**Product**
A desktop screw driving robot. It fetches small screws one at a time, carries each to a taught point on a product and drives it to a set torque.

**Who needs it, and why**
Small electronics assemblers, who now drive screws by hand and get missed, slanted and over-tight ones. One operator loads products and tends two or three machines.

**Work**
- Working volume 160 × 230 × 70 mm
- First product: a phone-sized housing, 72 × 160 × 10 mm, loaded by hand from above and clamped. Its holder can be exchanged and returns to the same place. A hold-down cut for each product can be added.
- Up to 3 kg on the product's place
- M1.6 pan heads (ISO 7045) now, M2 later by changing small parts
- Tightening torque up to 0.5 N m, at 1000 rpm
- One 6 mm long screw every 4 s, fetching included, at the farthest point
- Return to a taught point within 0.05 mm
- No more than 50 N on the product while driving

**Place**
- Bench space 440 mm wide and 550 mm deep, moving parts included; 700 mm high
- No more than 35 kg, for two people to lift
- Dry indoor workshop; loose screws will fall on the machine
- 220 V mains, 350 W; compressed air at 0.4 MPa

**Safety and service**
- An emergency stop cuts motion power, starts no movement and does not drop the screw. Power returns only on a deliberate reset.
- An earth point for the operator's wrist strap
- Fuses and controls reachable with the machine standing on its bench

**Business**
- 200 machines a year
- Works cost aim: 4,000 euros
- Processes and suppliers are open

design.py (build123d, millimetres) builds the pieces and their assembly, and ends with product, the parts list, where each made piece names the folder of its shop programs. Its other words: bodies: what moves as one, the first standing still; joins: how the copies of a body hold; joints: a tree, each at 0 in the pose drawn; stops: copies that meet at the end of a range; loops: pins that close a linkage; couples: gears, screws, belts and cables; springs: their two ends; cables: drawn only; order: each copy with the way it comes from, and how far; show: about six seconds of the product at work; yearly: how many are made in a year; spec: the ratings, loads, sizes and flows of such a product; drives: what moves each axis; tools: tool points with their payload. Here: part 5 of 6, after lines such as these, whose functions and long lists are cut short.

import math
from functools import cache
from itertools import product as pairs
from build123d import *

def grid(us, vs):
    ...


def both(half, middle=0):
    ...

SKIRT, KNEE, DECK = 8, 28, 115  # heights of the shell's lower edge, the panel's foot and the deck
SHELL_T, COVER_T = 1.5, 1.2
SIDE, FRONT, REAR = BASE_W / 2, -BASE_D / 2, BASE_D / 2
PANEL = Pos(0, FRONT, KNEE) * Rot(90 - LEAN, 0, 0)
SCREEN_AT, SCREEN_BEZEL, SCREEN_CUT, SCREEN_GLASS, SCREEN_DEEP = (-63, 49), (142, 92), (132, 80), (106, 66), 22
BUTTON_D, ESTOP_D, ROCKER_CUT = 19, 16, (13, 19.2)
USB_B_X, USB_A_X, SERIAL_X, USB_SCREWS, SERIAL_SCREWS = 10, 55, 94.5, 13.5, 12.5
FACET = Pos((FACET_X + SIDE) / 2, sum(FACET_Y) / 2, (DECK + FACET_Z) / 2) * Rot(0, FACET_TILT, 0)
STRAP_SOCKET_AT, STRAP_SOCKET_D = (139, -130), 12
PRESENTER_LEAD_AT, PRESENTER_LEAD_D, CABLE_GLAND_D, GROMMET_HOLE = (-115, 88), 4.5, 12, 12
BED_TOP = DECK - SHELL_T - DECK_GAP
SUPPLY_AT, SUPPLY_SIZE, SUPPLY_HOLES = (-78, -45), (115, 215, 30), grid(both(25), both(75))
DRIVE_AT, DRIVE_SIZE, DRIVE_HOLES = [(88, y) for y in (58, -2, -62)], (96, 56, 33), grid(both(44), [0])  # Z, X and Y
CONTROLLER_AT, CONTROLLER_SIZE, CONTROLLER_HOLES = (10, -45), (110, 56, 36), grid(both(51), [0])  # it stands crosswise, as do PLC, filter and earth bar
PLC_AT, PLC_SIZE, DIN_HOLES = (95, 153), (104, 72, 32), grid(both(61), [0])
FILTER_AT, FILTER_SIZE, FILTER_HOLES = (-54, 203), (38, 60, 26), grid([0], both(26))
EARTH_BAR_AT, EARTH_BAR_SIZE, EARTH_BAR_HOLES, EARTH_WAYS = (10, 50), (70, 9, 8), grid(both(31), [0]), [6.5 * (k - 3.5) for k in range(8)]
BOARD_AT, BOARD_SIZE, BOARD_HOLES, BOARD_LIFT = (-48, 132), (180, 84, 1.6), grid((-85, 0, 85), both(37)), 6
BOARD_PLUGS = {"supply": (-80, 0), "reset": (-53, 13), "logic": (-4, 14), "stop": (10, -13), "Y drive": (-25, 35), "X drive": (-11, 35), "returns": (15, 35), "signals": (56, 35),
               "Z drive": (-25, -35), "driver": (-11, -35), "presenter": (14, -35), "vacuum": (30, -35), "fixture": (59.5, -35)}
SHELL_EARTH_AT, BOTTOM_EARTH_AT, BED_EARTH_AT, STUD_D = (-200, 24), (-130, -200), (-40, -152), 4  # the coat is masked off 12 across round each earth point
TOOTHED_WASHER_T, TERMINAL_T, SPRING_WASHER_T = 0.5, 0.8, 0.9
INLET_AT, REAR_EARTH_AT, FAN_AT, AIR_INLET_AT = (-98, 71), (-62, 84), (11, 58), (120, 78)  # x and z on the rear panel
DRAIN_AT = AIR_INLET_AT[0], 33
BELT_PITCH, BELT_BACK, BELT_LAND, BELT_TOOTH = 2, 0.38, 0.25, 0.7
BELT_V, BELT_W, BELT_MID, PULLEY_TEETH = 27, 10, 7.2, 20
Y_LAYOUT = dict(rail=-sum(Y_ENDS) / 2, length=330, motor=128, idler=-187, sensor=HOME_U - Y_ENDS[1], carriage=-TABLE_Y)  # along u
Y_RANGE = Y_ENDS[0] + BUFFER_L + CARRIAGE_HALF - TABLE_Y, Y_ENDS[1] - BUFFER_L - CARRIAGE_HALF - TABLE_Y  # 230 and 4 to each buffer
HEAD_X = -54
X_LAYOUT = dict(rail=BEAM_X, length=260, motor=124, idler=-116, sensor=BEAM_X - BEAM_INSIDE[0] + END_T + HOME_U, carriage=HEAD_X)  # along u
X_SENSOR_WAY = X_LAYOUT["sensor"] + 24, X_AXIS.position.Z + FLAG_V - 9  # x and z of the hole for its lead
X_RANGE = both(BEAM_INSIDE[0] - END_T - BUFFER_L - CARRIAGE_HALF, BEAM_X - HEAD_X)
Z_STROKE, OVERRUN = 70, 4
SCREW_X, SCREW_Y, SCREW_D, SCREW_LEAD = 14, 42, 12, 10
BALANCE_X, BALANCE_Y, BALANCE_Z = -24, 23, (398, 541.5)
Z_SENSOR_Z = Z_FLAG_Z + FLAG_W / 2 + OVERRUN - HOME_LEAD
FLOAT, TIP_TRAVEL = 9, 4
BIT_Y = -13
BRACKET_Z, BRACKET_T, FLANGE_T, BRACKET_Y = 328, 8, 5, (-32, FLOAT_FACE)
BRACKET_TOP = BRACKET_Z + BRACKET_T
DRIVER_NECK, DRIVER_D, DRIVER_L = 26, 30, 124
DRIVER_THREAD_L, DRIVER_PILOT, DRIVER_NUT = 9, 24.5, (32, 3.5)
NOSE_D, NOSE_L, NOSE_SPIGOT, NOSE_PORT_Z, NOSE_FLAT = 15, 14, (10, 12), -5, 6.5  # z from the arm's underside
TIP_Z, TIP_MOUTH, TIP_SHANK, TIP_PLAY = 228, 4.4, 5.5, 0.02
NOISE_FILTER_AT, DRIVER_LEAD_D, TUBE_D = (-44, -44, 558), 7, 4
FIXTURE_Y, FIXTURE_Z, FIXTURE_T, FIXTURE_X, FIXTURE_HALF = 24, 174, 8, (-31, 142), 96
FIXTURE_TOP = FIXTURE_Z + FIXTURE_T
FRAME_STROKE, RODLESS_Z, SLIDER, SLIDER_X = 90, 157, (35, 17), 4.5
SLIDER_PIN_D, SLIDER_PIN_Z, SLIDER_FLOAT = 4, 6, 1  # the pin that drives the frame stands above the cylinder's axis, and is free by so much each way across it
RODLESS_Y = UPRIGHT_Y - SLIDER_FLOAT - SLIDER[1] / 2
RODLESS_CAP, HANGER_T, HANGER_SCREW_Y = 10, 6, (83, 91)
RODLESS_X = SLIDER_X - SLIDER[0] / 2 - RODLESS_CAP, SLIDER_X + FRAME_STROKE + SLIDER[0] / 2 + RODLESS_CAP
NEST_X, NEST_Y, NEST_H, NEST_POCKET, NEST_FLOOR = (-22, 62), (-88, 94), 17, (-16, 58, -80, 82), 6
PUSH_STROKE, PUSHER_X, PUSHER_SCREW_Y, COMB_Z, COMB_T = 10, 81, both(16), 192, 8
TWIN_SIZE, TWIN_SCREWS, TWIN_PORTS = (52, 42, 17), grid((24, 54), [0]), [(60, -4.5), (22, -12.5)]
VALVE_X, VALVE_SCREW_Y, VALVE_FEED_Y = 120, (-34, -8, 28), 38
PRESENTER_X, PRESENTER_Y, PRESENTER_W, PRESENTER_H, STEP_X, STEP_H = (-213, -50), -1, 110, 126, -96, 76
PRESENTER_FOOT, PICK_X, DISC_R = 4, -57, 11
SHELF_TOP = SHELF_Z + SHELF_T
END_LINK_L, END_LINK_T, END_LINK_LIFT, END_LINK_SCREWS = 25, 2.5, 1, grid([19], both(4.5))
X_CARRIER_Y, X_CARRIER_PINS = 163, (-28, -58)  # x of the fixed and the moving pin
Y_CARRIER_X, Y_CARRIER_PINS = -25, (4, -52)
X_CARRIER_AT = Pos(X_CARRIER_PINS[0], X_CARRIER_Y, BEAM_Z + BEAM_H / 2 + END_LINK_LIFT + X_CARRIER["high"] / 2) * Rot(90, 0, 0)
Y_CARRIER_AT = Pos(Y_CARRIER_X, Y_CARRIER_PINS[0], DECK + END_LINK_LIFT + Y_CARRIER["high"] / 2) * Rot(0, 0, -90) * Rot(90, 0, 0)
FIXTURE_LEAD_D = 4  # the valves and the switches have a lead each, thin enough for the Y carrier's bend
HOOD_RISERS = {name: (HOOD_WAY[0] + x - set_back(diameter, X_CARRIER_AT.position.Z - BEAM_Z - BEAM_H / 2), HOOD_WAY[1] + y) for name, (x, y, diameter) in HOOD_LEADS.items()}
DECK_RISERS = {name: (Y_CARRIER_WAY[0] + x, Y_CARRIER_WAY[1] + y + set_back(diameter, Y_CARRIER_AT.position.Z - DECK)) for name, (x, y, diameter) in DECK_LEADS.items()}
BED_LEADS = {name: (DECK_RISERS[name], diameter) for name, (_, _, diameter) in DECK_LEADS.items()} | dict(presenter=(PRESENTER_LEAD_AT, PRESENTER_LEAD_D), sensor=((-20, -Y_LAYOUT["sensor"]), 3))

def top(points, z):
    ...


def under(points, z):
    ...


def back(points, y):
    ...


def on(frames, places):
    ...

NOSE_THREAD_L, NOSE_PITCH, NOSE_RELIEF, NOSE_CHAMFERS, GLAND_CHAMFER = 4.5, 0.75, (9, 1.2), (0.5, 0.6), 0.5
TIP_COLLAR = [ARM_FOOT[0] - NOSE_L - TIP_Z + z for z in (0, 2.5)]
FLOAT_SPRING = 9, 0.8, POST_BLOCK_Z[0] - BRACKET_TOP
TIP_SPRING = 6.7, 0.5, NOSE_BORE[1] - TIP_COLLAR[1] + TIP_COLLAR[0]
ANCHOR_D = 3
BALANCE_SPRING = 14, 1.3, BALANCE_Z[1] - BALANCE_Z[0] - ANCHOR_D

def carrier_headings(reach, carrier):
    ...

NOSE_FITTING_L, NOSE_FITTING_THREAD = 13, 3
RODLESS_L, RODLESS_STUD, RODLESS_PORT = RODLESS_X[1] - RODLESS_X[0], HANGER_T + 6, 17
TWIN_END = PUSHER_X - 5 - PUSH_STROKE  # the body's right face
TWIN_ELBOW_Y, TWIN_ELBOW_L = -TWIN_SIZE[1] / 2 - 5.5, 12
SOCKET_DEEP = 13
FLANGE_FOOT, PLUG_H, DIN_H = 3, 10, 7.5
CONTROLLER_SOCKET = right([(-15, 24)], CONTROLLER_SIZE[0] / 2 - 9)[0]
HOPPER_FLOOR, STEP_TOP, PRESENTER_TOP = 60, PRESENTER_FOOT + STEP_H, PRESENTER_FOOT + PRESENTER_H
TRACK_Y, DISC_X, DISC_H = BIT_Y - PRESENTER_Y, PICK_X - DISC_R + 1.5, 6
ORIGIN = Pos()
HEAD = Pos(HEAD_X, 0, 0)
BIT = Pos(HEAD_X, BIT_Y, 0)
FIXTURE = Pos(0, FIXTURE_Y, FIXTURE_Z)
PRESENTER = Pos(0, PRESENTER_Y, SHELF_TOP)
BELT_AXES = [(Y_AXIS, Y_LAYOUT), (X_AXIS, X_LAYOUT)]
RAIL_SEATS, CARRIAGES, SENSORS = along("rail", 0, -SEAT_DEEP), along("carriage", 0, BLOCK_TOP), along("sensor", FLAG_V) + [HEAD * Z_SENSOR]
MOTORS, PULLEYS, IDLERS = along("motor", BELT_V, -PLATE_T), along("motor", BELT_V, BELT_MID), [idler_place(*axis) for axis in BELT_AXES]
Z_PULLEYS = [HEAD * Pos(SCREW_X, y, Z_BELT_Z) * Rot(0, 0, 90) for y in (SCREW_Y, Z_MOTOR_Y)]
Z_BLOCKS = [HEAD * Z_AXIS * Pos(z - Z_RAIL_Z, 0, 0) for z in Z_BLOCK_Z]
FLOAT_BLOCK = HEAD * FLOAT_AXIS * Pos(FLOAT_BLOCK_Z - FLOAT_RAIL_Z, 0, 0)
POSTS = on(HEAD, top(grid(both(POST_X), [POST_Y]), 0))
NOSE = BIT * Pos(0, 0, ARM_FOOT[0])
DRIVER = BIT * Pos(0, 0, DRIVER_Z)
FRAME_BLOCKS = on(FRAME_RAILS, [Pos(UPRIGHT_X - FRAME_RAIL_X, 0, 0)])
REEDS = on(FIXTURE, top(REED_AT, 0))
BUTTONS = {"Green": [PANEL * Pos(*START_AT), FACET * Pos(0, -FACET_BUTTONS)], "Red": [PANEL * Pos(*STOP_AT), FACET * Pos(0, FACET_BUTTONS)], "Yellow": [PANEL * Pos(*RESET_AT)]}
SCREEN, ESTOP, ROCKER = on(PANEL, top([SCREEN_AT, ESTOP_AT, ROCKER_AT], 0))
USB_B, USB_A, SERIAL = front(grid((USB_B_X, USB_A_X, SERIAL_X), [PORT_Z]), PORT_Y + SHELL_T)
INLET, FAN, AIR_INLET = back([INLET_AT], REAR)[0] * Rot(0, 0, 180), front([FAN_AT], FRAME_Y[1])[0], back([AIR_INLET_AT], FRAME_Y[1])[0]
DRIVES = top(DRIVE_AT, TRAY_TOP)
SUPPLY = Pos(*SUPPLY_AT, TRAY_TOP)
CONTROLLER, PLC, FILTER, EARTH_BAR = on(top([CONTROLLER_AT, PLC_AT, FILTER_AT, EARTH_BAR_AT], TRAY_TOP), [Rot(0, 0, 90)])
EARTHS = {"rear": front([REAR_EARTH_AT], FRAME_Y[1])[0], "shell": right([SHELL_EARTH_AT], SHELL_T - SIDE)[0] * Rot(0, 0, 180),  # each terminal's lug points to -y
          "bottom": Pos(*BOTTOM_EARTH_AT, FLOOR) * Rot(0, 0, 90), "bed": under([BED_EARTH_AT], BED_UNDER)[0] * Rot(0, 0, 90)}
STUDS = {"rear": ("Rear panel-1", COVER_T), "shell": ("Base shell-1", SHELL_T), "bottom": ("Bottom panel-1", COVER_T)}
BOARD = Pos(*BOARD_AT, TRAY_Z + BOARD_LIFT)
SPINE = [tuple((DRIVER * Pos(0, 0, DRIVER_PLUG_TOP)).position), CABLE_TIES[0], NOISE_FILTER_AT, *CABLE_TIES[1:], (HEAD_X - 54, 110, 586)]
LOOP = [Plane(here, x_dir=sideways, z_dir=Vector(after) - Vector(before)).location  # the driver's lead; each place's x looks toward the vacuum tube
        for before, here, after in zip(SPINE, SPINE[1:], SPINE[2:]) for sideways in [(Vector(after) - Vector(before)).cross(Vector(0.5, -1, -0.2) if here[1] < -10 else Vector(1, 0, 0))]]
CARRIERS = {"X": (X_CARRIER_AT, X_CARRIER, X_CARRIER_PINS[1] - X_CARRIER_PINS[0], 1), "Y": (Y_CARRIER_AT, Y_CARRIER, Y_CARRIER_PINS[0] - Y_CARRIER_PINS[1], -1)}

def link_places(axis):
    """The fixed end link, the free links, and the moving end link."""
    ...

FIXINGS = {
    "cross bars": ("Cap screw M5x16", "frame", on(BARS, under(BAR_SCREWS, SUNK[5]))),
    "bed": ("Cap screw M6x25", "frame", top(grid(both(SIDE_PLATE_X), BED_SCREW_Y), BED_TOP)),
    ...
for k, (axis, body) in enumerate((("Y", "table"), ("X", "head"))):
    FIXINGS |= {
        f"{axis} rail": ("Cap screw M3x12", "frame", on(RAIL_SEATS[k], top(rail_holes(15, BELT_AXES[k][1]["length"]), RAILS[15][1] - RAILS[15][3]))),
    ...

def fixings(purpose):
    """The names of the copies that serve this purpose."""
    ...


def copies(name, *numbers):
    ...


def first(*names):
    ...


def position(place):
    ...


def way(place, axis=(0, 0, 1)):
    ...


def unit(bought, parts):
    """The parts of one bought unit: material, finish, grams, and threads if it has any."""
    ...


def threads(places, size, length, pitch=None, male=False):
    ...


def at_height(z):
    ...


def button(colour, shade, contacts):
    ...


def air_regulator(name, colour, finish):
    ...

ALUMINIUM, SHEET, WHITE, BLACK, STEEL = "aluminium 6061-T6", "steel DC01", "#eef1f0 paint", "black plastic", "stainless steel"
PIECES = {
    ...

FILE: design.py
    **unit("electric screwdriver with brushless gear motor 24 V 48 W and clutch, 0.5 N m, 1000 rpm, with bit and lead", {
        "Driver case": ("PC-ABS", "#f2faf4 plastic", 260), "Driver neck": ("steel", "#b9bfc6 paint", 70, threads([ORIGIN], DRIVER_NECK, DRIVER_THREAD_L, 1, True)), "Driver chuck": ("steel", "steel", 8),
        "Driver nut": ("steel", "steel", 7, threads(at_height(-FLANGE_T), DRIVER_NECK, DRIVER_NUT[1], 1)), "Driver switch": ("PA6", BLACK, 0.1), "Driver lamp": ("PC", "#0c5a40 plastic", 0.03),
        "Driver bit": ("tool steel", "steel", 7), "Driver lever": ("PA6", BLACK, 5), "Driver plug ring": ("brass", "nickel", 8), "Driver plug": ("PVC", "#9aa0a8 plastic", 7)}),
    **unit("hook-and-loop strap 19 wide", {"Lever strap": ("fabric", "black fabric", 2)}),
    **unit("clip-on ferrite noise filter for 7 mm cable", {"Noise filter": ("ferrite in PA6", "#8f969c plastic", 24)}),
    **unit("cable tie 3.6 x 140, black nylon", {"Cable tie": ("pa66", BLACK, 0.2)}),
    **unit("miniature push-in pneumatic fitting M5, 4 mm tube, straight", {"Nose fitting": ("brass", "nickel", 4, threads([ORIGIN], 5, NOSE_FITTING_THREAD, male=True)), "Nose fitting collar": ("pom", BLACK, 0.1)}),
    **unit("miniature push-in elbow M5, 4 mm tube", {"Air elbow": ("pbt", BLACK, 4, threads([ORIGIN], 5, 4, male=True))}),
    **unit(f"rodless air cylinder 6 x {FRAME_STROKE}, magnetically coupled, with push-in fittings", {
        "Rodless cylinder": ("stainless steel 304", STEEL, 52, threads([ORIGIN, Pos(0, 0, RODLESS_L + RODLESS_STUD)], 10, RODLESS_STUD, 1, True)),
        "Rodless slider": ("aluminium", "aluminium", 35, threads(back([(0, SLIDER_PIN_Z)], SLIDER[1] / 2), 3, 9))}),
    **unit("reed switch 24 V 0.5 A with two flying leads, in a case with a flange for two M3", {"Reed switch": ("PBT", BLACK, 1.8)}),
    **unit(f"twin-rod air cylinder 10 x {PUSH_STROKE}, with push-in elbows and reed switch", {
        "Twin-rod cylinder": ("aluminium", "aluminium", 96, threads(top(TWIN_SCREWS, 0), 4, 10)), "Pusher switch": ("PBT", BLACK, 0.4),
        "Twin rods": ("steel", "steel", 40, threads(top(grid([PUSHER_X], PUSHER_SCREW_Y), -1), 3, 8))}),
    **unit("manifold of two 5/3 solenoid valves, exhaust centre, four coils 24 V 1 W, with throttles, silencers, push-in ports and sensor sockets", {
        "Valve block": ("aluminium", "black paint", 120, threads(top(grid([VALVE_X], VALVE_SCREW_Y), 0), 3, 7)), "Throttles": ("brass", "nickel", 12)}),
    **unit("photoelectric presence sensor M6, 24 V", {
        "Presence sensor": ("brass", "nickel", 4, threads([ORIGIN], 6, 24, 0.75, True)), "Presence sensor nut": ("brass", "nickel", 1.2, threads(at_height(2.5), 6, 2.5, 0.75))}),
    **air_regulator("Vacuum regulator", "black", BLACK), **air_regulator("Clamp regulator", "grey", "#c4c8cb plastic"),
    **unit("vacuum ejector with 24 V 1 W valve, filter, vacuum switch and push-in ports", {"Ejector": ("PBT", "grey plastic", 60)}),
    **unit("air filter and water separator with automatic drain and bulkhead fitting M14, 6 mm tube", {
        "Air inlet": ("aluminium", "nickel", 55, threads(at_height(11), 14, 11, 1, True)), "Air inlet nut": ("brass", "nickel", 3, threads(at_height(4), 14, 4, 1))}),
    **unit("touch screen HMI 5 inch, 24 V 5 W", {"Screen case": ("ABS", "#1b1e20 plastic", 290), "Screen glass": ("glass", "#5d6d70 paint", 17), "Screen clamps": ("steel", "zinc steel", 14)}),
    **button("Green", "#12b894", "1 NO"), **button("Red", "#d81e34", "1 NC"), **button("Yellow", "#f0ae3c", "2 NO"),
    **unit("emergency stop button 16 mm, 27 mm head, twist release, 2 NC", {
        "Emergency stop body": ("pa6", "nickel", 10, threads([ORIGIN], ESTOP_D, 10, 1, True)), "Emergency stop head": ("pa6", "#d81e44 plastic", 6), "Emergency stop contacts": ("pa6", "grey plastic", 4),
        "Emergency stop nut": ("pa6", "grey plastic", 0.6, threads(at_height(-SHELL_T), ESTOP_D, 4, 1))}),
    **unit("rocker switch, two poles, with green lamp, 21 x 15, cut-out 19.2 x 13, 6 A, 230 V", {"Mains switch": ("pa6", BLACK, 4), "Mains switch rocker": ("PC", "#0f9a62 plastic", 0.4)}),
    **unit("USB-B panel socket", {"USB-B socket": ("PVC", "nickel", 6, threads(top(grid(both(USB_SCREWS), [0]), 0), 3, 6))}),
    **unit("USB-A panel socket", {"USB-A socket": ("PVC", "#30343a plastic", 6, threads(top(grid(both(USB_SCREWS), [0]), 0), 3, 6))}),
    **unit("D-sub 9 panel socket", {"Serial socket": ("steel", "nickel", 8, threads(top(grid(both(SERIAL_SCREWS), [0]), 0), 3, 6)), "Serial socket insert": ("PBT", "#2f7fc0 plastic", 0.8)}),
    **unit("wrist strap earthing socket 4 mm, M12", {
        "Wrist strap socket": ("brass", "nickel", 12, threads([ORIGIN], STRAP_SOCKET_D, 10, 1, True)), "Wrist strap socket nut": ("brass", "nickel", 1.7, threads(at_height(2.5), STRAP_SOCKET_D, 2.5, 1))}),
    **unit("nylon strain relief M12 x 1.5 with lock nut, for 3.5 to 7 mm cable", {
        "Cable gland": ("PA6", BLACK, 3.5, threads([ORIGIN], CABLE_GLAND_D, 7, 1.5, True)), "Cable gland nut": ("PA6", BLACK, 1, threads(at_height(5), CABLE_GLAND_D, 5, 1.5))}),
    **unit("rubber membrane grommet for a 25 mm hole, 25 x 21, 1.2 mm panel", {"Hood grommet": ("rubber", "black rubber", 2)}),
    **unit("rubber membrane grommet for a 20 mm hole, 20 x 16, 1.5 mm panel", {"Carrier grommet": ("rubber", "black rubber", 1.6)}),
    **unit("rubber grommet for a 12 mm hole, 12 x 8, 1.2 mm panel", {"Head grommet": ("rubber", "black rubber", 0.9)}),
    **unit("IEC C14 mains inlet with fuse T4 A, flange for two M3", {"Mains inlet": ("pa6", BLACK, 18)}),
    **unit("axial fan 60 x 60 x 15, 24 V 2 W, 28 m3/h", {"Fan frame": ("pbt", BLACK, 24), "Fan rotor": ("pbt", "dark grey plastic", 17)}),
    **unit("switching power supply 24 V 350 W, 14.6 A, enclosed, with terminal cover, 215 x 115 x 30", {
        "Power supply": ("aluminium", "aluminium", 760, threads(under(SUPPLY_HOLES, 0), 4, 4.5)), "Power supply terminals": ("PA6", BLACK, 16), "Power supply cover": ("PC", "clear", 1.5)}),
    **unit("brass earth bar, 8 ways for 0.5 to 6 mm2", {"Earth bar": ("brass", "brass", 38)}),
    **unit("two-phase stepper drive 24 V, 4.2 A peak", {"Stepper drive": ("aluminium", "black paint", 190), "Stepper drive plugs": ("PA6", "green plastic", 10)}),
    **unit("screwdriver controller 24 V, 3 A, with torque-up signal", {
        "Driver controller": ("aluminium", "grey paint", 220), "Driver controller plugs": ("PA6", "green plastic", 13), "Driver controller socket": ("brass", "nickel", 6)}),
    **unit("mains filter 250 V 6 A", {"Mains filter": ("steel", "nickel", 85), "Mains filter sleeves": ("PVC", "blue plastic", 2)}),
    **unit("PLC 24 V 8 W, 16 inputs, 16 outputs, 3 pulse axes", {"PLC": ("ABS", "light grey plastic", 230), "PLC plugs": ("PA6", "green plastic", 28)}),
    **unit("DIN rail 35 x 7.5, 132 long, with two end brackets", {"DIN rail": ("steel", "zinc steel", 57)}),
    **unit("ring terminal M4, 1.5 mm2", {"Earth terminal": ("copper", "tin", 1)}),
    **unit("toothed lock washer M4, DIN 6798 A, 4.3 x 8 x 0.5", {"Toothed washer": ("zinc steel", "zinc steel", 0.14)}),
    **unit("spring lock washer M4, DIN 127 B, 4.1 x 7.6 x 0.9", {"Spring washer": ("zinc steel", "zinc steel", 0.2)}),
    **unit("rotary screw presenter for M1 to M4, with stepper motor, 24 V 12 W", {
        "Presenter foot": ("steel", "black paint", 540), "Presenter case": ("steel", "#e6e6de paint", 1650), "Presenter covers": ("steel", "#b4b6b2 paint", 340), "Presenter cover screws": ("steel", STEEL, 3),
        "Presenter track": ("steel", STEEL, 190), "Presenter escapement": ("steel", "steel", 17), "Presenter sensors": ("PBT", BLACK, 8), "Presenter guard": ("acrylic", "clear", 1.1),
        "Presenter lamp": ("PC", "#0c5a40 plastic", 0.1)}),
}
for name, planned in {"Nose body": threads([Pos(0, 0, NOSE_SPIGOT[1]), *under([(0, 0)], -NOSE_L)], NOSE_SPIGOT[0], NOSE_THREAD_L, NOSE_PITCH, True),
                      **dict.fromkeys(("Nose gland", "Nose cap"), threads(at_height(NOSE_THREAD_L), NOSE_SPIGOT[0], NOSE_THREAD_L, NOSE_PITCH))}.items():
    PIECES[name]["threads"] = planned
for name in ("Cable tie", "Carrier grommet", "Hood grommet", "Head grommet"):
    PIECES[name]["flexible"] = True

DRIVER_PARTS, SPINDLE = first("Driver case", "Driver switch", "Driver lamp", "Driver neck", "Driver lever", "Driver plug ring", "Driver plug"), first("Driver chuck", "Driver bit")
BOARD_STANDOFFS = copies("Board standoff", *range(1, len(BOARD_HOLES) + 1))
PRESENTER_PARTS = [f"{name}-1" for name in PIECES if name.startswith("Presenter")]


def guide_blocks(name, *numbers):
    return copies(f"{name} guide block", *numbers) + copies(f"{name} end seals", *numbers)


def motor(k):
    return [f"Axis motor {part}-{k}" for part in ("caps", "stator", "shaft")]


def rings(name, *numbers):
    return copies(f"{name} inner ring", *numbers) + copies(f"{name} outer ring", *numbers)


BODIES = {
    "frame": [],
    "table": first("Table", "Fixture plate", "Nest", "Rodless cylinder", "Twin-rod cylinder", "Pusher switch", "Valve block", "Throttles", "Air elbow", "Feed seal", "Presence sensor", "Presence sensor nut", "Y carrier moving end")
    + [copy for name in ("Riser", "Frame rail", "Cylinder hanger", "Reed switch") for copy in copies(name, 1, 2)],
    "head": first("Z plate", "Z rail", "Upper bearing block", "Bearing retainer", "Lower bearing block", "Z motor plate", "Z motor caps", "Z motor stator", "Z belt", "Floating bearing outer ring", "Z cover",
                  "Z rear cover", "Carrier bracket", "Head grommet", "X carrier moving end", "Balance spring")
    + copies("Fixed bearing outer ring", 1, 2) + copies("Buffer", 5, 6) + copies("Home sensor", 3) + copies("Cable tie", 4, 5),
    "z screw": first("Ball screw", "Z pulley", "Floating bearing inner ring") + copies("Fixed bearing inner ring", 1, 2) + copies("Bearing lock nut", 1, 2),
    "z motor": ["Z motor shaft-1", "Z pulley-2"],
    "slide": first("Z slide", "Nut block", "Ball nut", "Post block", "Float rail") + guide_blocks("Z", 1, 2) + copies("Home flag", 3) + copies("Float spring", 1, 2),
    "float": DRIVER_PARTS + first("Float carriage", "Driver bracket", "Driver flange", "Driver nut", "Lever strap", "Noise filter", "Nose arm", "Nose body", "Nose gland", "Nose cap", "Bit seal", "Nose fitting",
                                  "Nose fitting collar", "Tip spring") + guide_blocks("Float", 1) + copies("Cable tie", 1, 2, 3),
    "spindle": SPINDLE,
    "tip": ["Nose tip-1"],
    "hold-down": first("Front upright", "Rear upright", "Top frame", "Rodless slider") + guide_blocks("Frame", 1, 2),
    "pusher": first("Twin rods", "Pusher post", "Pusher plate", "Push bar"),
    "escapement": ["Presenter escapement-1"],
}
# The shell is also welded to itself, panel to flanks and flank to flank; the presenter not only rests but is pinched between its stops
JOINS = [["Button facet-1", "Base shell-1", "weld"], ["Port panel-1", "Base shell-1", "weld"], ["Mains switch-1", "Base shell-1", "snap"],
         ["PLC-1", "DIN rail-1", "snap"], ["Vacuum regulator knob-1", "Vacuum regulator-1", "press"], ["Clamp regulator knob-1", "Clamp regulator-1", "press"],
         ["Serial socket insert-1", "Serial socket-1", "press"], ["Presenter foot-1", "Shelf-1", "rests"], ["Lever strap-1", "Driver case-1", "tie"],
         ["Floating bearing inner ring-1", "Ball screw-1", "press"], *[[f"Idler pin-{k}", f"Idler block-{k}", "press"] for k in (1, 2)],
         *[[f"Earth stud-{k}", holder, "press"] for k, (holder, _) in enumerate(STUDS.values(), 1)],
         *[[copy, "Tray-1", "press"] for copy in BOARD_STANDOFFS],
         *[[copy, holder, "press"] for purpose, holder in (("tray nuts", "Tray-1"), ("inlet nuts", "Rear panel-1"), ("deck nuts", "Base shell-1"), ("hood nuts", "Beam hood-1"), ("bracket nuts", "Carrier bracket-1"),
                                                           ("column dowels", "Column-1"), ("beam dowels", "Beam plate-1"), ("arm dowels", "Nose arm-1"),
                                                           ("hatch nuts", "Beam hood-1"), ("nest dowels", "Fixture plate-1")) for copy in fixings(purpose)],
         *[[copy, f"Side plate-{k // 2 + 1}", "press"] for k, copy in enumerate(fixings("bed dowels"))],
         *[[copy, f"Saddle block-{k + 1}", "press"] for k, copy in enumerate(fixings("Y saddle dowels") + fixings("X saddle dowels"))],
         *[[f"Idler bearing outer ring-{k + 1}", f"Idler wheel-{k // 2 + 1}", "press"] for k in range(4)]]


def joint(name, kind, parent, place, axis, travel=None, moves=None, **more):
    return {"name": name, "type": kind, "on": parent, "moves": moves or name, "at": position(place), "axis": list(axis)} | ({"range": [round(end, 2) for end in travel]} if travel else {}) | more


UP, DOWN, LEFT, RIGHT, AHEAD, BEHIND = (0, 0, 1), (0, 0, -1), (-1, 0, 0), (1, 0, 0), (0, -1, 0), (0, 1, 0)
Z_RANGE = -Z_STROKE - OVERRUN, OVERRUN

# Z goes right down only where neither presenter nor fixture lies below; "after" names one such place, and only the taught program sees to it
JOINTS = [joint("y", "slide", "frame", CARRIAGES[0], BEHIND, Y_RANGE, "table"), joint("x", "slide", "frame", CARRIAGES[1], RIGHT, X_RANGE, "head"), joint("z", "slide", "head", Z_BLOCKS[0], UP, Z_RANGE, "slide", after={"x": 140, "y": 110}),
          joint("z screw", "hinge", "head", Z_PULLEYS[0], UP), joint("z motor", "hinge", "head", Z_PULLEYS[1], UP),
          joint("float", "slide", "slide", FLOAT_BLOCK, UP, (0, FLOAT)), joint("spindle", "hinge", "float", DRIVER, DOWN), joint("tip", "slide", "float", NOSE, UP, (0, TIP_TRAVEL)),
          joint("hold-down", "slide", "table", FRAME_BLOCKS[1], RIGHT, (0, FRAME_STROKE)), joint("pusher", "slide", "table", FIXTURE * Pos(TWIN_END, 0, -TWIN_SIZE[2] / 2), LEFT, (0, PUSH_STROKE)),
          joint("escapement", "hinge", "frame", PRESENTER * Pos(DISC_X, TRACK_Y, STEP_TOP), UP)]
STOPS = [{"joint": name, "at": round(at, 2), "between": pair} for name, at, pair in (
    ("y", Y_RANGE[0], ["Y carriage-1", "Buffer-1"]), ("y", Y_RANGE[1], ["Y carriage-1", "Buffer-2"]), ("x", X_RANGE[0], ["X carriage-1", "Buffer-3"]), ("x", X_RANGE[1], ["X carriage-1", "Buffer-4"]),
    ("z", Z_RANGE[0], ["Nut block-1", "Buffer-5"]), ("z", Z_RANGE[1], ["Z slide-1", "Buffer-6"]), ("float", 0, ["Guide post-1", "Post block-1"]), ("float", FLOAT, [*fixings("right stop bolt"), "Post block-1"]),
    ("tip", 0, ["Nose tip-1", "Nose cap-1"]), ("tip", TIP_TRAVEL, ["Nose tip-1", "Nose body-1"]), ("hold-down", 0, ["Rodless slider-1", "Rodless cylinder-1"]),
    ("hold-down", FRAME_STROKE, ["Rodless slider-1", "Rodless cylinder-1"]), ("pusher", 0, ["Twin rods-1", "Twin-rod cylinder-1"]), ("pusher", PUSH_STROKE, ["Twin rods-1", "Twin-rod cylinder-1"]))]
COUPLES = [{"follows": "z screw", "drive": "z", "ratio": -360 / SCREW_LEAD, "between": ["Ball screw-1", "Ball nut-1"], "unit": True},
           {"follows": "z motor", "drive": "z screw", "between": ["Z pulley-2", "Z pulley-1"], "belt": "Z belt-1"}]
LOOPS = []


def link_bends(axis, travel=0):
    _, carrier, reach, sense = CARRIERS[axis]
    headings = carrier_headings(reach + sense * travel, carrier)
    return [after - before for before, after in zip([0] + headings, headings)]


for k, (axis, body, sense) in enumerate((("Y", "table", 1), ("X", "head", -1)), 1):
    name, bearings, carrier = axis.lower(), (2 * k - 1, 2 * k), CARRIERS[axis][1]
    BODIES[body] += [f"{axis} carriage-1"] + [f"{part}-{k}" for part in ("Belt jaw", "Belt backing", "Home flag")] + copies("Saddle block", *bearings) + guide_blocks(axis, 1, 2)
    BODIES |= {f"{name} motor": [f"Axis motor shaft-{k}", f"Drive pulley-{k}"], f"{name} idler": [f"Idler wheel-{k}", *copies("Idler bearing outer ring", *bearings)]}
    JOINTS += [joint(f"{name} {wheel}", "hinge", "frame", place, way(place)) for wheel, place in (("motor", MOTORS[k - 1]), ("idler", IDLERS[k - 1]))]
    COUPLES += [{"follows": f"{name} motor", "drive": name, "ratio": sense * 360 / (PULLEY_TEETH * BELT_PITCH), "between": [f"Drive pulley-{k}", f"Belt jaw-{k}"], "belt": f"{axis} belt-1"},
                {"follows": f"{name} idler", "drive": f"{name} motor", "between": [f"Idler wheel-{k}", f"Drive pulley-{k}"], "belt": f"{axis} belt-1"}]
    parent = "frame"
    for n, (place, bend) in enumerate(zip(link_places(axis)[1:], link_bends(axis)), 1):
        BODIES[f"{name} link {n}"] = [f"{axis} carrier link-{n}"]
        JOINTS.append(joint(f"{name} link {n}", "hinge", parent, place, way(place), (-bend - 0.3, carrier["bend"] - bend), limp=True))
        parent = f"{name} link {n}"
    LOOPS.append({"between": [parent, body], "at": position(link_places(axis)[-1]), "axis": way(link_places(axis)[-1])})
for purpose, (_, body, _) in FIXINGS.items():
    if body != "frame":
        BODIES[body] += fixings(purpose)


def spring(copy, place, length, lower, upper):
    return {"copy": copy, "from": [lower, position(place)], "to": [upper, position(place * Pos(0, 0, length))]}


SPRINGS = [*[spring(f"Float spring-{k}", post * Pos(0, 0, BRACKET_TOP), FLOAT_SPRING[2], "float", "slide") for k, post in enumerate(POSTS, 1)],
           spring("Tip spring-1", BIT * Pos(0, 0, TIP_Z + TIP_COLLAR[1]), TIP_SPRING[2], "tip", "float"),
           spring("Balance spring-1", HEAD * Pos(BALANCE_X, BALANCE_Y, BALANCE_Z[0] + ANCHOR_D / 2), BALANCE_SPRING[2], "slide", "head")]


# ---- Order of assembly
def put(names, side=None, travel=120):
    return [{"put": [names] if isinstance(names, str) else names} | ({"from": list(side), "travel": travel} if side else {})]


def each(names, side, travel=120):
    return [step for name in names for step in put(name, side, travel)]


def fix(*purposes, against=False, travel=70):
    """Fasteners go in along their own axes."""
    steps = []
    for purpose in purposes:
        sides = {}
        for copy, place in zip(fixings(purpose), FIXINGS[purpose][2]):
            sides.setdefault(tuple(way(place, DOWN if against else UP)), []).append(copy)
        steps += [step for side, names in sides.items() for step in put(names, side, travel)]
    return steps


def group(name, steps, side=None, travel=120):
    return [{"group": name, "steps": steps}, *put(f"@{name}", side, travel)]


def in_place(how, *names):
    """Belts are slipped over their slackened wheels ("wound"), and the carriers' links are snapped together round the cables ("threaded")"""
    return [{"put": [name], "in_place": how} for name in names]


def belt_axis_steps(k, axis):
    frame = BELT_AXES[k - 1][0]
    out, behind, (low, high) = way(frame), way(frame, DOWN), (2 * k - 1, 2 * k)
    wheel = put(f"Idler wheel-{k}") + put(rings("Idler bearing", low), behind, 20) + put(f"Idler spacer-{k}", out, 20) + put(rings("Idler bearing", high), out, 20)
    idler = put(f"Idler block-{k}") + put(f"Idler pin-{k}", behind, 30) + group(f"{axis} idler wheel", wheel, out, 30) + put(f"E-clip-{k}", way(IDLERS[k - 1], LEFT), 20)
    return (put(f"{axis} rail-1", out) + fix(f"{axis} rail") + [step for n in (1, 2) for step in put(guide_blocks(axis, n), way(frame, RIGHT), 400)]
            + group(f"{axis} motor", put(motor(k)) + put(f"Drive pulley-{k}", out, 30) + fix(f"{axis} pulley"), behind) + fix(f"{axis} motor")
            + group(f"{axis} idler", idler, out) + fix(f"{axis} idler washer", f"{axis} idler") + in_place("wound", f"{axis} belt-1") + put(f"Home sensor-{k}", out) + fix(f"{axis} sensor"))


def carriage_steps(k, axis):
    """The clamp is screwed on to the belt in full view, and the carriage lowered over it. The dowels are pressed into the saddle blocks on the bench, and only slip into the carriage."""
    out = way(BELT_AXES[k - 1][0])
    saddles = [step for n, pin in enumerate(fixings(f"{axis} saddle dowels"), 2 * k - 1) for step in group(f"saddle {n}", put(f"Saddle block-{n}") + put(pin, out, 30), out)]
    clamp = each([f"Belt jaw-{k}", f"Belt backing-{k}"], out, 40) + fix(f"{axis} backing", travel=30)
    return clamp + group(f"{axis} carriage", put(f"{axis} carriage-1") + put(f"Home flag-{k}", out, 30) + fix(f"{axis} flag"), out) + fix(f"{axis} carriage", f"{axis} jaws") + saddles


def button_steps():
    return [step for colour, places in BUTTONS.items() for k, place in enumerate(places, 1)
            for step in put([f"{colour} button-{k}", f"{colour} button cap-{k}"], way(place), 60) + put(f"{colour} button nut-{k}", way(place, DOWN), 35)]


def carrier_steps(axis):
    return in_place("threaded", *copies(f"{axis} carrier link", *range(1, CARRIERS[axis][1]["links"] + 1)))


def earth_steps(name):
    k, place = list(EARTHS).index(name) + 1, EARTHS[name]
    return put(f"Earth stud-{k}", way(place, DOWN), 30) * (name in STUDS) + fix(f"{name} toothed washer") + put(f"Earth terminal-{k}", way(place), 30) + fix(f"{name} spring washer", f"{name} earth", travel=30)


REAR_STEPS = (put("Rear panel-1") + fix("inlet nuts") + put("Mains inlet-1", BEHIND) + fix("inlet") + put(first("Fan frame", "Fan rotor"), AHEAD) + fix("fan", "fan nuts")
              + earth_steps("rear") + put("Air inlet-1", AHEAD) + put("Air inlet nut-1", BEHIND))
TRAY_STEPS = (put("Tray-1") + fix("tray nuts") + put(BOARD_STANDOFFS, DOWN, 30) + put(first("Power supply", "Power supply terminals", "Power supply cover"), UP) + fix("supply")
              + put("Earth bar-1", UP) + fix("earth bar") + put("DIN rail-1", UP) + fix("DIN rail") + put(first("PLC", "PLC plugs"), UP) + put("Stop board-1", UP) + fix("board")
              + [step for k in (1, 2, 3) for step in put([f"Stepper drive-{k}", f"Stepper drive plugs-{k}"], UP)] + put(first("Driver controller", "Driver controller plugs", "Driver controller socket"), UP)
              + put(first("Mains filter", "Mains filter sleeves"), UP) + fix("tray units") + group("rear panel", REAR_STEPS, BEHIND) + fix("tray"))
BED_STEPS = (put("Bed plate-1") + belt_axis_steps(1, "Y") + group("front Y end", put("Y end block-1") + put("Buffer-1", BEHIND, 20), UP) + group("rear Y end", put("Y end block-2") + put("Buffer-2", AHEAD, 20), UP)
             + fix("Y end blocks", "standoffs") + group("column", put("Column-1") + fix("column dowels", against=True), UP) + fix("column") + earth_steps("bed"))
SHELL_STEPS = (put("Base shell-1") + put("Button facet-1", way(FACET)) + put("Port panel-1", DOWN) + fix("deck nuts") + earth_steps("shell") + put("USB-B socket-1", BEHIND, 40) + put("USB-A socket-1", BEHIND, 40)
               + put(first("Serial socket", "Serial socket insert"), BEHIND, 40) + fix("sockets") + put(first("Screen case", "Screen glass"), way(PANEL)) + put("Screen clamps-1", way(PANEL, DOWN), 30)
               + put(first("Emergency stop body", "Emergency stop head"), way(PANEL)) + put("Emergency stop nut-1", way(PANEL, DOWN), 30)
               + button_steps() + put(first("Mains switch", "Mains switch rocker"), way(PANEL)) + put("Wrist strap socket-1", UP) + put("Wrist strap socket nut-1", DOWN)
               + put(first("Cable gland", "Carrier grommet"), UP) + put("Cable gland nut-1", DOWN))
FIXTURE_STEPS = (put("Fixture plate-1") + fix("nest dowels") + put("Frame rail-1", AHEAD) + put("Frame rail-2", BEHIND) + fix("frame rails") + put(guide_blocks("Frame", 1), LEFT) + put(guide_blocks("Frame", 2), LEFT)
                 + fix("rail stop nut", "rail stop") + put(copies("Reed switch", 1, 2), DOWN) + fix("reed switches")
                 + group("rodless cylinder", put(first("Rodless cylinder", "Rodless slider")) + put("Cylinder hanger-1", LEFT, 30) + put("Cylinder hanger-2", RIGHT, 30) + fix("rodless nuts"), DOWN) + fix("hangers")
                 + put(first("Twin-rod cylinder", "Twin rods", "Pusher switch"), DOWN) + fix("twin cylinder") + put("Feed seal-1", DOWN) + put(first("Valve block", "Throttles"), DOWN) + fix("valves") + put("Air elbow-1", UP)
                 + each(first("Presence sensor", "Presence sensor nut"), DOWN)
                 + put("Y carrier moving end-1", DOWN) + fix("Y moving link") + put("Front upright-1", AHEAD) + put("Rear upright-1", BEHIND) + fix("uprights", "slider"))
HOOD_STEPS = put("Beam hood-1") + fix("hood nuts", "hatch nuts") + [step for name in ("Vacuum regulator", "Clamp regulator") for step in put(first(name, f"{name} knob"), UP, 40) + put(f"{name} nut-1", DOWN, 40)]
SCREW_STEPS = (put(first("Ball screw", "Ball nut")) + put("Nut block-1", DOWN, 150) + fix("ball nut") + put(rings("Floating bearing", 1), DOWN, 30) + put("Upper bearing block-1", UP)
               + put(rings("Fixed bearing", 1), UP) + put(rings("Fixed bearing", 2), UP) + each(copies("Bearing lock nut", 1, 2), UP) + put("Bearing retainer-1", UP) + fix("retainer", "upper anchor")
               + put("Buffer-6", DOWN, 10) + group("lower block", put("Lower bearing block-1") + put("Buffer-5", UP, 20), DOWN))
Z_STEPS = (put("Z plate-1") + put("Z rail-1", AHEAD) + fix("Z rail") + put("Home sensor-3", AHEAD) + fix("Z sensor") + group("ball screw", SCREW_STEPS, AHEAD) + fix("upper block", "lower block")
           + group("Z motor", put("Z motor plate-1") + put(first("Z motor caps", "Z motor stator", "Z motor shaft"), DOWN) + fix("Z motor") + put("Z pulley-2", UP) + fix("Z pulley"), UP) + fix("motor plate")
           + put("Z pulley-1", UP) + fix("screw pulley") + in_place("wound", "Z belt-1"))
NOSE_STEPS = (put("Nose arm-1") + fix("arm dowels", against=True) + put("Nose body-1", DOWN) + put("Bit seal-1", UP, 30) + put("Nose gland-1", UP, 30) + put(first("Nose fitting", "Nose fitting collar"), RIGHT)
              + each(first("Tip spring", "Nose tip", "Nose cap"), DOWN))
FLOAT_STEPS = (put("Driver bracket-1") + fix("left stop bolt", "right stop bolt", "stop bolt nuts") + put("Float carriage-1", UP) + fix("driver bracket")
               + group("nose", NOSE_STEPS, DOWN) + fix("nose arm"))
# The covers and the wired drawer go on last, so each comes off again with the axes left as they are.
# To change the Y or X belt, the table with its fixture, or the Z unit, lifts off its dowels as one.
# The cross bars' screws are tightened after the bed has gone over its dowels, and the nut block's after the slide has been run to both ends, with 24 V on the Z brake to open it.
ORDER = (put(copies("Side plate", 1, 2)) + put(copies("Cross bar", 1, 2), DOWN) + fix("cross bars", "bed dowels") + group("bed", BED_STEPS, UP) + fix("bed")
         + group("shell", SHELL_STEPS, UP, 460) + fix("deck", "flanks", "column plug") + [{"put": ["Emergency stop contacts-1"], "path": [[-23, 0, 0], [0, -6, 0], [0, 0, -110]]}]
         + group("bottom panel", put("Bottom panel-1") + earth_steps("bottom"), DOWN) + fix("bottom panel") + fix("feet", against=True)
         + put("Y carrier fixed end-1", UP) + fix("Y fixed link") + carriage_steps(1, "Y") + put("Table-1", UP) + fix("Y saddles") + put(copies("Riser", 1, 2), UP)
         + group("fixture", FIXTURE_STEPS, UP) + fix("risers") + put("Nest-1", UP) + fix("nest", "nest wall") + put("Pusher post-1", UP)
         + group("pusher", put("Pusher plate-1") + put("Push bar-1", LEFT) + fix("push bar"), UP) + fix("pusher") + put("Top frame-1", UP) + fix("top frame") + carrier_steps("Y")
         + put(copies("Shelf post", 1, 2, 3, 4), UP) + put("Shelf-1", UP) + fix("shelf") + put(first("Left stop", "Right stop"), UP) + fix("stop washers", "presenter stops") + put(PRESENTER_PARTS, UP)
         + group("beam", put("Beam plate-1") + fix("beam dowels") + belt_axis_steps(2, "X") + put("Ejector-1", BEHIND) + fix("ejector"), AHEAD) + fix("beam")
         + group("left X end", put("Beam end block-1") + put("Buffer-3", RIGHT, 20), AHEAD) + group("right X end", put("Beam end block-2") + put("Buffer-4", LEFT, 20), AHEAD) + fix("X end blocks")
         + carriage_steps(2, "X") + group("Z unit", Z_STEPS, AHEAD) + fix("X saddles") + put(guide_blocks("Z", 2), DOWN, 175) + put(guide_blocks("Z", 1), DOWN, 130)
         + put("Z slide-1", LEFT) + fix("slide", "nut block") + put("Home flag-3", AHEAD) + fix("Z flag", "lower anchor") + put("Balance spring-1", LEFT)
         + put("Float rail-1", AHEAD) + fix("float rail") + put(guide_blocks("Float", 1), DOWN, 60) + group("float", FLOAT_STEPS, AHEAD) + fix("float carriage")
         + put("Post block-1", AHEAD) + fix("post block") + put(copies("Float spring", 1, 2), AHEAD) + fix("posts", travel=52)
         + group("driver", put(DRIVER_PARTS + SPINDLE) + each(first("Driver flange", "Driver nut"), DOWN) + in_place("wound", "Lever strap-1"), UP, 160) + fix("flange")
         + put("Y cover-1", AHEAD, 400) + fix("Y cover")
         + put("Beam cover-1", RIGHT, 320) + fix("beam cover") + group("hood", HOOD_STEPS, BEHIND) + fix("hood") + put("Hood hatch-1", BEHIND) + fix("hatch")
         + put("Hood grommet-1", UP, 30) + put("X carrier fixed end-1", UP) + fix("X fixed link")
         + put("Z cover-1", UP, 300) + fix("Z cover") + group("Z rear cover", put("Z rear cover-1") + put("Head grommet-1", LEFT), BEHIND)
         + group("carrier bracket", put("Carrier bracket-1") + fix("bracket nuts") + put("X carrier moving end-1", DOWN) + fix("X moving link"), BEHIND) + fix("Z rear cover") + carrier_steps("X")
         + put("Noise filter-1", AHEAD) + in_place("tied", *copies("Cable tie", 1, 2, 3, 4, 5)) + group("drawer", TRAY_STEPS, BEHIND, 420) + fix("rear panel"))


def travel(start, end, seconds):
    """X and Y run together; their carriers roll with them."""
    steps = math.ceil(max(abs(b - a) for a, b in zip(start, end)) / 2.5)
    moves = []
    for k in range(1, steps + 1):
        at = {axis: a + (b - a) * k / steps for axis, a, b in zip("XY", start, end)}
        bends = {f"{axis.lower()} link {n}": round(now - drawn, 3) for axis in at for n, (now, drawn) in enumerate(zip(link_bends(axis, at[axis]), link_bends(axis)), 1)}
        moves.append({"move": {axis.lower(): round(value, 3) for axis, value in at.items()} | bends, "seconds": round(seconds / steps, 3), "steady": True})
    return moves


PICK = PICK_X - HEAD_X, 0


def fetch_and_drive(count, target):
    pick, drive = SHELF_TOP + STEP_TOP + DISC_H + 0.5 - TIP_Z, FIXTURE_TOP + NEST_FLOOR + 0.5 - TIP_Z
    return [{"move": {"z": pick}, "seconds": 0.2}, {"move": {"z": 0}, "seconds": 0.2}, *travel(PICK, target, 0.6), {"move": {"z": drive + 6, "escapement": 90 * count}, "seconds": 0.3},
            {"move": {"z": drive, "spindle": 1800 * count}, "seconds": 0.5, "steady": True}, {"move": {"z": 0}, "seconds": 0.3}]


SHOW = [{"move": {"hold-down": FRAME_STROKE}, "seconds": 0.5}, {"move": {"hold-down": 0, "pusher": PUSH_STROKE}, "seconds": 0.5},
        *travel((0, 0), PICK, 0.1), *fetch_and_drive(1, (52, 32)), *travel((52, 32), PICK, 0.5), *fetch_and_drive(2, (100, -104))]

# ---- Cables and tubes
# Each lead ends in a keyed plug, has a loop of slack so that the drawer runs right out, and is tied to both end links of its carrier; none of these is drawn
def wire(diameter, finish, *stages):
    return {"d": diameter, "finish": finish, "through": [point for stage in stages for point in stage(diameter)]}


def waypoint(body, point, heading):
    return [body, [round(value, 2) for value in point], [round(value, 3) for value in Vector(heading).normalized()]]


def run(*corners, on="frame"):
    """Straight from corner to corner, with a bend of three and a half diameters at each."""
    def lay(diameter):
        points = [Vector(corner) for corner in corners]
        legs = [after - before for before, after in zip(points, points[1:])]
        through = [waypoint(on, points[0], legs[0])]
        for k, (into, out) in enumerate(zip(legs, legs[1:])):
            reach = min(3.5 * diameter * math.tan(math.radians(into.get_angle(out) / 2)), into.length * (0.49 if k else 0.95), out.length * (0.49 if k < len(legs) - 2 else 0.95))
            through += [waypoint(on, points[k + 1] - into.normalized() * reach, into), waypoint(on, points[k + 1] + out.normalized() * reach, out)]
        return through + [waypoint(on, points[-1], legs[-1])]
    return lay


def curve(*points, on, end):
    """Smoothly through the points, to an end that it meets head on."""
    headings = [Vector(after) - Vector(before) for before, after in zip(points[:1] + points, points[1:])] + [end]
    return lambda _: [waypoint(on, point, heading) for point, heading in zip(points, headings)]


def over_the_head(beside_ties=0, beside_filter=0):
    """Straight through each tie and the noise filter, down toward the driver."""
    return lambda _: [waypoint("head" if k > 3 else "float", (place * Pos(beside_filter if k == 1 else beside_ties, 0, z)).position, way(place, DOWN)) for k, place in list(enumerate(LOOP))[::-1] for z in both(14 if k == 1 else 3)[::-1]]


def carried(axis, lane):
    places = [link_places(axis)[0] * Pos(0, 0, lane)] + on(link_places(axis)[1:-1], [Pos(CARRIERS[axis][1]["pitch"] / 2, 0, lane)])
    return lambda _: [waypoint(f"{axis.lower()} link {n}" if n else "frame", place.position, way(place, RIGHT)) for n, place in enumerate(places)]


def drop(point, height):
    """From a height straight down onto a terminal."""
    return (*point[:2], height), tuple(point)


def rise(point, height):
    return drop(point, height)[::-1]


def behind(place, depth, lead=14):
    """From the back of a panel part, straight out."""
    return position(place * Pos(0, 0, -depth)), position(place * Pos(0, 0, -depth - lead))


def board_plug(name, offset=0):
    return position(BOARD * Pos(*BOARD_PLUGS[name], BOARD_SIZE[2]) * Pos(offset, 0, 9))


def plug(place, size, row, x):
    return position(place * Pos(x, row * (size[1] / 2 - 7), size[2] + PLUG_H))


def plc_pole(row, pole):
    return plug(PLC, PLC_SIZE, row, 5.08 * (pole - 8.5))


def supply_pole(pole, lead=12):
    """From under the terminals' cover, out to the front."""
    return [position(SUPPLY * Pos(10 * pole - 35, y - SUPPLY_SIZE[1] / 2, 17.5)) for y in (7, -lead)]


def filter_tab(end, side, lead=15):
    return [position(FILTER * Pos(7 * side, end * (FILTER_SIZE[1] / 2 + 3 + y), 19.25)) for y in (0, lead)]


def earth_way(k, side, height):
    """Out of one way of the earth bar, and up."""
    mouth, bend = (position(EARTH_BAR * Pos(EARTH_WAYS[k], side * y, EARTH_BAR_SIZE[2] / 2)) for y in (0, 14.5))
    return mouth, *rise(bend, height)


def earth_lug(name):
    return [position(EARTHS[name] * Pos(0, -17 - y, TOOTHED_WASHER_T + 2.2)) for y in (14, 0)]


def rearward(place, depth, lane):
    """From a button along the right wall, over the drives."""
    start, bend = behind(place, depth, 10)
    return start, bend, (106 + 2 * lane, bend[1] + 16, LOW), (106 + 2 * lane, 94 - lane, LOW + 3)


def up_the_column(x, y, low, high):
    return (x, y, low), (x, y, high)


def over_the_beam(name, low):
    """Up the column, out through the hood's grommet and toward the X carrier."""
    level = X_CARRIER_AT.position.Z
    return *up_the_column(*HOOD_RISERS[name], low, level), (X_CARRIER_PINS[0] - END_LINK_L - 18, HOOD_RISERS[name][1], level)


def over_the_deck(name, low):
    """Up through bed and deck and toward the Y carrier."""
    level = Y_CARRIER_AT.position.Z
    return *rise((*DECK_RISERS[name], low), level), (Y_CARRIER_X - LANES[name], Y_CARRIER_PINS[0] + END_LINK_L + 10, level)


def out_of_carrier(axis, lane, beyond):
    return position(link_places(axis)[-1] * Pos(END_LINK_L / 2, 0, lane)), position(link_places(axis)[-1] * Pos(END_LINK_L + beyond, 0, lane))


GREY, DARK, CLEAR, AIR = "#c9ced2 plastic", "black rubber", "#dfe4e6 plastic", "black plastic"
LIVE, NEUTRAL, GROUND, PLUS = "brown plastic", "blue plastic", "#7fb52a plastic", "red plastic"
LANES = dict(driver=6.3, vacuum=0.7, motor=-3.9, sensor=-8.2, air=4.5, valves=0, switches=-4.5)
LOW, MID, HIGH = 66, 80, 87  # the layers that cables lie in between tray and bed
RODLESS_MOUTH = FIXTURE_Y + RODLESS_Y - RODLESS_PORT + 3
Z_DRIVE, X_DRIVE, Y_DRIVE = DRIVES
LOADS = {"Z drive": (Z_DRIVE, DRIVE_SIZE), "X drive": (X_DRIVE, DRIVE_SIZE), "Y drive": (Y_DRIVE, DRIVE_SIZE), "driver": (CONTROLLER, CONTROLLER_SIZE)}
INPUT_BUTTONS = [BUTTONS["Green"][1] * Rot(0, 0, 90), BUTTONS["Red"][1] * Rot(0, 0, 90), BUTTONS["Green"][0], BUTTONS["Red"][0], BUTTONS["Yellow"][0] * Pos(0, -3)]

# Rails: 220 V from the inlet (fused T4 A) through the filter and both poles of the green rocker to the supply, 2 A; its 24 V, 14.6 A, goes to the stop board.
# Earth: a bar with a way for each wire: the inlet's, and those to supply, rear panel, shell, bottom panel, bed and wrist strap socket.
# "Logic" (24 V, fused 3 A, 0.8 A used) feeds the PLC, whose terminals pass it on to screen, home sensors and fan, and the other sensors and the vacuum valve.
# Two motion rails (24 V, each fused 5 A, with an inrush limiter) have a plug for each load: A for the Y and X drives, B for the Z drive and brake, the screwdriver's
# controller, the presenter and the fixture's four valve coils. Each runs through two force-guided relays in series. Both contacts of the emergency stop lie in the
# relays' holding circuit; the relays pull in again only on Reset, and only if neither has welded. Without current both 5/3 valves vent their cylinders, so
# a stop starts no stroke and leaves frame and pusher free. The vacuum stays on, and keeps its screw.
# Motors: Y and X (2.8 A) and Z (2 A) each on a 4.2 A drive by a four-core cable (six-core for Z), the screwdriver (2 A) on its controller by its own lead; the PLC gives step
# and direction, start and reverse. No axis has an encoder, so a stop is followed by homing.
# The Z motor's brake (0.2 A) closes without current, and the PLC opens it only once the drive holds. Its two cores run in the Z drive's lead from the board,
# and from the drive on in the motor's cable, which has six cores.
# PLC inputs: three home sensors, five buttons, "power on", the vacuum switch, the presence sensor, the frame's two reed switches, the pusher's, the presenter's
# "ready", the driver's "torque up". Z goes down only while the frame reads "shut" and the pusher has left its switch; a torque-up before its time is a high screw.
# PLC outputs through the board's transistors: the vacuum valve, the Z brake, and two coils each for frame and pusher.
# Air: 0.4 MPa through the separator, which drains through the rear panel, to both regulators; one feeds the ejector, the other the fixture's valves.
CABLES = [
    *[wire(2.6, finish, run(*corners)) for finish, side, pole in ((LIVE, -1, 0), (NEUTRAL, 1, 1)) for tab, level in [(filter_tab(-1, side), 65 + 2 * side)] for corners in (
        [(INLET_AT[0] + 7 * side, 211, 74), (INLET_AT[0] + 7 * side, 199 + 2 * side, 74), *drop(tab[1], 68), tab[0]],
        [*filter_tab(1, side, 50), (-137, 180, level), (-137, -170 - 2 * side, level), (-137, -170 - 2 * side, 19), (100, -170 - 2 * side, 19), *behind(ROCKER * Pos(3 * side, -5), 14, 20)[::-1]],
        [*supply_pole(pole, 25 + 2 * side), (-10, -177.5 - 2 * side, 44.5), (100, -172 - 2 * side, 25), *behind(ROCKER * Pos(3 * side, 5), 14, 20)[::-1]])],
    wire(2.6, GROUND, run(*earth_way(7, 1, 72), (-4.5, 186, 78), (INLET_AT[0], 186, 78), (INLET_AT[0], 211, 78))),
    wire(2.6, GROUND, run(*earth_way(6, 1, 62), (-12, 180, 60), (-34, 218, 58), *earth_lug("rear"))),
    wire(2.6, GROUND, run(*earth_way(3, 1, 75), (6, BED_EARTH_AT[1] + 8, 75), *earth_lug("bed"))),
    wire(2.6, GROUND, run(*earth_way(2, 1, 72), (-4.5, -168, 72), (-75, -170, 62), *supply_pole(2, 16)[::-1])),
    wire(2.6, GROUND, run(*earth_way(1, 1, 69), (-4.5, -164, 69), (-4.5, -164, 33), (-125, -166, 33), *earth_lug("shell"))),
    wire(2.6, GROUND, run(*earth_way(0, 1, 66), (-1.5, -168, 66), (-1.5, -184, 12), *earth_lug("bottom"))),
    wire(1.8, GROUND, run(*earth_way(5, -1, 62), (30, 93, 62), (139, 93, 62), *drop((*STRAP_SOCKET_AT, DECK - 18), 62))),
    *[wire(3.2, finish, run(*supply_pole(pole), (supply_pole(pole)[0][0], -164.5, 70), *drop(board_plug("supply", offset), 70))) for finish, pole, offset in ((PLUS, 7, 2.5), (DARK, 4, -2.5))],
    *[wire(4, PLUS, run(*rise(board_plug(name), 62 + 4 * (k % 2)), (8 * k - 12, 110 - 20 * k, 76), *drop(plug(*load, 1, -10), HIGH))) for k, (name, load) in enumerate(LOADS.items())],
    *[wire(3, GREY, run(*rise(plc_pole(1, 2 * k), MID + 3), (50 - 4 * k, 90, MID + 3), *drop(plug(*load, -1, -7.6), MID + 3))) for k, load in enumerate(LOADS.values())],
    wire(3, PLUS, run(*rise(board_plug("logic"), MID), *drop(plc_pole(1, 13), MID))),
    wire(5, GREY, run(*rise(board_plug("signals"), HIGH), *drop(plc_pole(1, 11), HIGH))),
    *[wire(1.6, PLUS, run(*rearward(ESTOP * Pos(*tab), 26, 12 + k), *drop(board_plug("stop", 3.5 * (k - 1.5)), MID))) for k, tab in enumerate(((-3.5, 3), (3.5, 3), (3.5, -3), (-3.5, -3)))],
    *[wire(1.6, PLUS, run(*rearward(BUTTONS["Yellow"][0] * Pos(2 * side, 3), 30, 10 + k), *drop(board_plug("reset", side), MID))) for k, side in enumerate(both(1.75))],
    *[wire(1.6, GREY, run(*rearward(place * Pos(-3, 0), 30, 2 * k), (112 + k, 100, MID - 3), *drop(plc_pole(-1, k), MID - 3))) for k, place in enumerate(INPUT_BUTTONS)],
    *[wire(1.6, DARK, run(*rearward(place * Pos(3, 0), 30, 2 * k + 1), *drop(board_plug("returns", 3.5 * (k - 2)), MID))) for k, place in enumerate(INPUT_BUTTONS)],
    wire(4, GREY, run(*behind(SCREEN * Pos(0, 10), SCREEN_DEEP, 16), (6, -162, 78), (6, 60, 78), *drop(plc_pole(1, 8), HIGH - 3))),
    *[wire(3, DARK, run(*behind(socket, SOCKET_DEEP, 30), (-20 - 15 * k, -180, 22), *behind(SCREEN * Pos(35 - 15 * k, -20), SCREEN_DEEP, 10)[::-1])) for k, socket in enumerate((USB_B, USB_A))],
    wire(4, GREY, run(*behind(SERIAL, SOCKET_DEEP, 34), (21, -179.5, 15), (21, -164, 72), (21, 60, 72), *drop(plc_pole(1, 15), HIGH - 3))),
    wire(3, DARK, run((FAN_AT[0] + 30, 226, MID), (66, 226, MID), *drop(plc_pole(1, 17), MID))),
    wire(5, DARK, run(*rise(plug(Y_DRIVE, DRIVE_SIZE, 1, 5), HIGH), (14, -41, HIGH), *drop((14, -Y_LAYOUT["motor"], 40), HIGH), (35.8, -Y_LAYOUT["motor"], 40))),
    wire(3, DARK, run(*rise(plc_pole(-1, 7), HIGH - 3), *rise((*BED_LEADS["sensor"][0], HIGH - 3), DECK), (5.7, -Y_LAYOUT["sensor"], BED_TOP + 1.5))),
    wire(5, DARK, run(*rise(plug(X_DRIVE, DRIVE_SIZE, 1, 5), HIGH), (0, 120, HIGH), (-40, 140, 72), *up_the_column(-82, 140, 72, 396), (50, 160, 400), (60, 171.5, 416), (88.8, 171.5, 416))),
    wire(3, DARK, run(*rise(plc_pole(-1, 9), MID), *up_the_column(-90, 141, MID, 382), (X_SENSOR_WAY[0], 142, 382),
                      *[(X_SENSOR_WAY[0], y, X_SENSOR_WAY[1]) for y in (142, 96)], (X_LAYOUT["sensor"] + 7.5, 107, 355))),
    wire(3, DARK, run(*rise(board_plug("vacuum"), 72), *up_the_column(-96, 134, 72, 404), (-30, 142, 404), (-24, 138, 428), (-6, 138, 428))),
    wire(5, DARK, run(*rise(plug(Z_DRIVE, DRIVE_SIZE, 1, 5), HIGH), (0, 140, HIGH), (-40, 158, 72), *over_the_beam("motor", 72)), carried("X", LANES["motor"]),
         run(*out_of_carrier("X", LANES["motor"], 30), (-113, 127.5, 586), (-70, 127.5, 586), (-70, 127.5, 540), (-70, 88, 516.5), (-48, 88, 516.5), on="head")),
    wire(3, DARK, run(*rise(plc_pole(-1, 11), MID), *over_the_beam("sensor", MID)), carried("X", LANES["sensor"]),
         run(*out_of_carrier("X", LANES["sensor"], 35), (-118, 123.5, 586), (-77, 123.5, 586), (-77, 86, 540), *[(HEAD_X, y, Z_SENSOR_Z) for y in (86, 56.5)], (-67.6, 62, Z_SENSOR_Z), on="head")),
    wire(DRIVER_LEAD_D, GREY, run(*behind(CONTROLLER * CONTROLLER_SOCKET * Rot(180, 0, 0), 5, 40), (-45, 112, LOW), *over_the_beam("driver", LOW)),
         carried("X", LANES["driver"]), run(*out_of_carrier("X", LANES["driver"], 22), (-105, 134, 592), on="head"), curve(SPINE[-1], on="head", end=AHEAD), over_the_head(), curve(SPINE[0], on="float", end=DOWN)),
    wire(TUBE_D, CLEAR, run((-6, 131, 435), (-24, 131, 435), (-36, 154, 414), *over_the_beam("vacuum", 414)), carried("X", LANES["vacuum"]),
         run(*out_of_carrier("X", LANES["vacuum"], 28), (-111, 134, 592), on="head"), curve((HEAD_X - 58, 110, 582), on="head", end=AHEAD), over_the_head((DRIVER_LEAD_D + TUBE_D) / 2, 12),
         curve((-40, -12, 478), (-26, -4, 418), (-10, -4, 346), (-4, -12, 300), (-13, BIT_Y, 265), position(NOSE * Pos(NOSE_FLAT + NOSE_FITTING_L - 4, 0, NOSE_PORT_Z)), on="float", end=LEFT)),
    wire(4, CLEAR, run(*rise((DRAIN_AT[0], 219.8, AIR_INLET_AT[1] - 32), DRAIN_AT[1]), (DRAIN_AT[0], REAR + 6, DRAIN_AT[1]))),
    wire(6, AIR, run(*behind(AIR_INLET, 28, 28), *up_the_column(-104, 146, 76, 388), (-48, 151, 388), (-22, 151, 364), (2, 151, 364))),
    wire(6, AIR, run((32, 151, 364), (77, 151, 364))),
    wire(4, AIR, run((17, 151, 378.2), (17, 151, 408), (82, 140, 408), (82, 131, 435), (66, 131, 435))),
    wire(4, AIR, run((92, 138, 364), (92, 124, 364), (60, 128, 392), (-30, 146, 416), *up_the_column(-112, 146, 416, 76), (-24, 110, 76), *over_the_deck("air", 76)), carried("Y", LANES["air"]),
         run(*out_of_carrier("Y", LANES["air"], 99), (88, 72, 166), (88, 62, 192), (108, 62, 192), on="table")),
    *[wire(FIXTURE_LEAD_D, DARK, run(*rise(board_plug("fixture", poles), LOW), *over_the_deck(name, LOW)), carried("Y", LANES[name]),
           run(*out_of_carrier("Y", LANES[name], y - Y_CARRIER_PINS[1] - END_LINK_L), (VALVE_X - 10, y, 154), on="table"))
      for name, poles, y in (("valves", -10.5, -9), ("switches", 9, -13.5))],
    wire(3, DARK, run((20, 62, 160.8), (20, 62, 151), (VALVE_X - 10, 58, 154), on="table")),
    wire(2, DARK, run((TWIN_END - 2, 46.5, 165.5), (74, 46.5, 165.5), (84, 50, 165.5), (VALVE_X - 10, 50, 165.5), on="table")),

    *[wire(1.4, finish, run(*[position(reed * Pos(x, 7, z)) for x in way_out], *[(x, y, FIXTURE_Z + z) for x, y in (*bends, (VALVE_X - 10, bends[-1][1]))], on="table"))
      for reed, way_out, bends in zip(REEDS, ((11.5, 40), (-11.5, -19)), (((74, 100), (74, 54)), ((77, 57),))) for finish, z in zip((LIVE, NEUTRAL), both(0.8, -3))],
    *[wire(4, AIR, curve((x, -16, z), (x - 4, -38, z - 8), (96, y, z - 12), (x - 44, y + 6, z + 2), on="table", end=(0.3, 1, 0)),
           run((x - 38, -22, level), (x - 38, FIXTURE_Y + TWIN_ELBOW_Y, level), (port + TWIN_ELBOW_L - 3, FIXTURE_Y + TWIN_ELBOW_Y, level), on="table"))
      for (x, y, z), (port, below) in zip(((125, -58, 161), (117, -48, 164)), TWIN_PORTS) for level in [FIXTURE_Z + below]],
    wire(4, AIR, run((112, 68, RODLESS_Z), (112, 81, RODLESS_Z), *[(RODLESS_X[0] + RODLESS_CAP / 2, y, RODLESS_Z) for y in (81, RODLESS_MOUTH)], on="table")),
    wire(4, AIR, run(*[(RODLESS_X[1] - RODLESS_CAP / 2, y, RODLESS_Z) for y in (68, RODLESS_MOUTH)], on="table")),
    wire(PRESENTER_LEAD_D, DARK, run((PRESENTER_X[0], 0, 174), (-234, 0, 174), (-234, 16, 150), (-226, 72, 150), (*PRESENTER_LEAD_AT, 153), (*PRESENTER_LEAD_AT, LOW), *drop(board_plug("presenter"), LOW))),
]
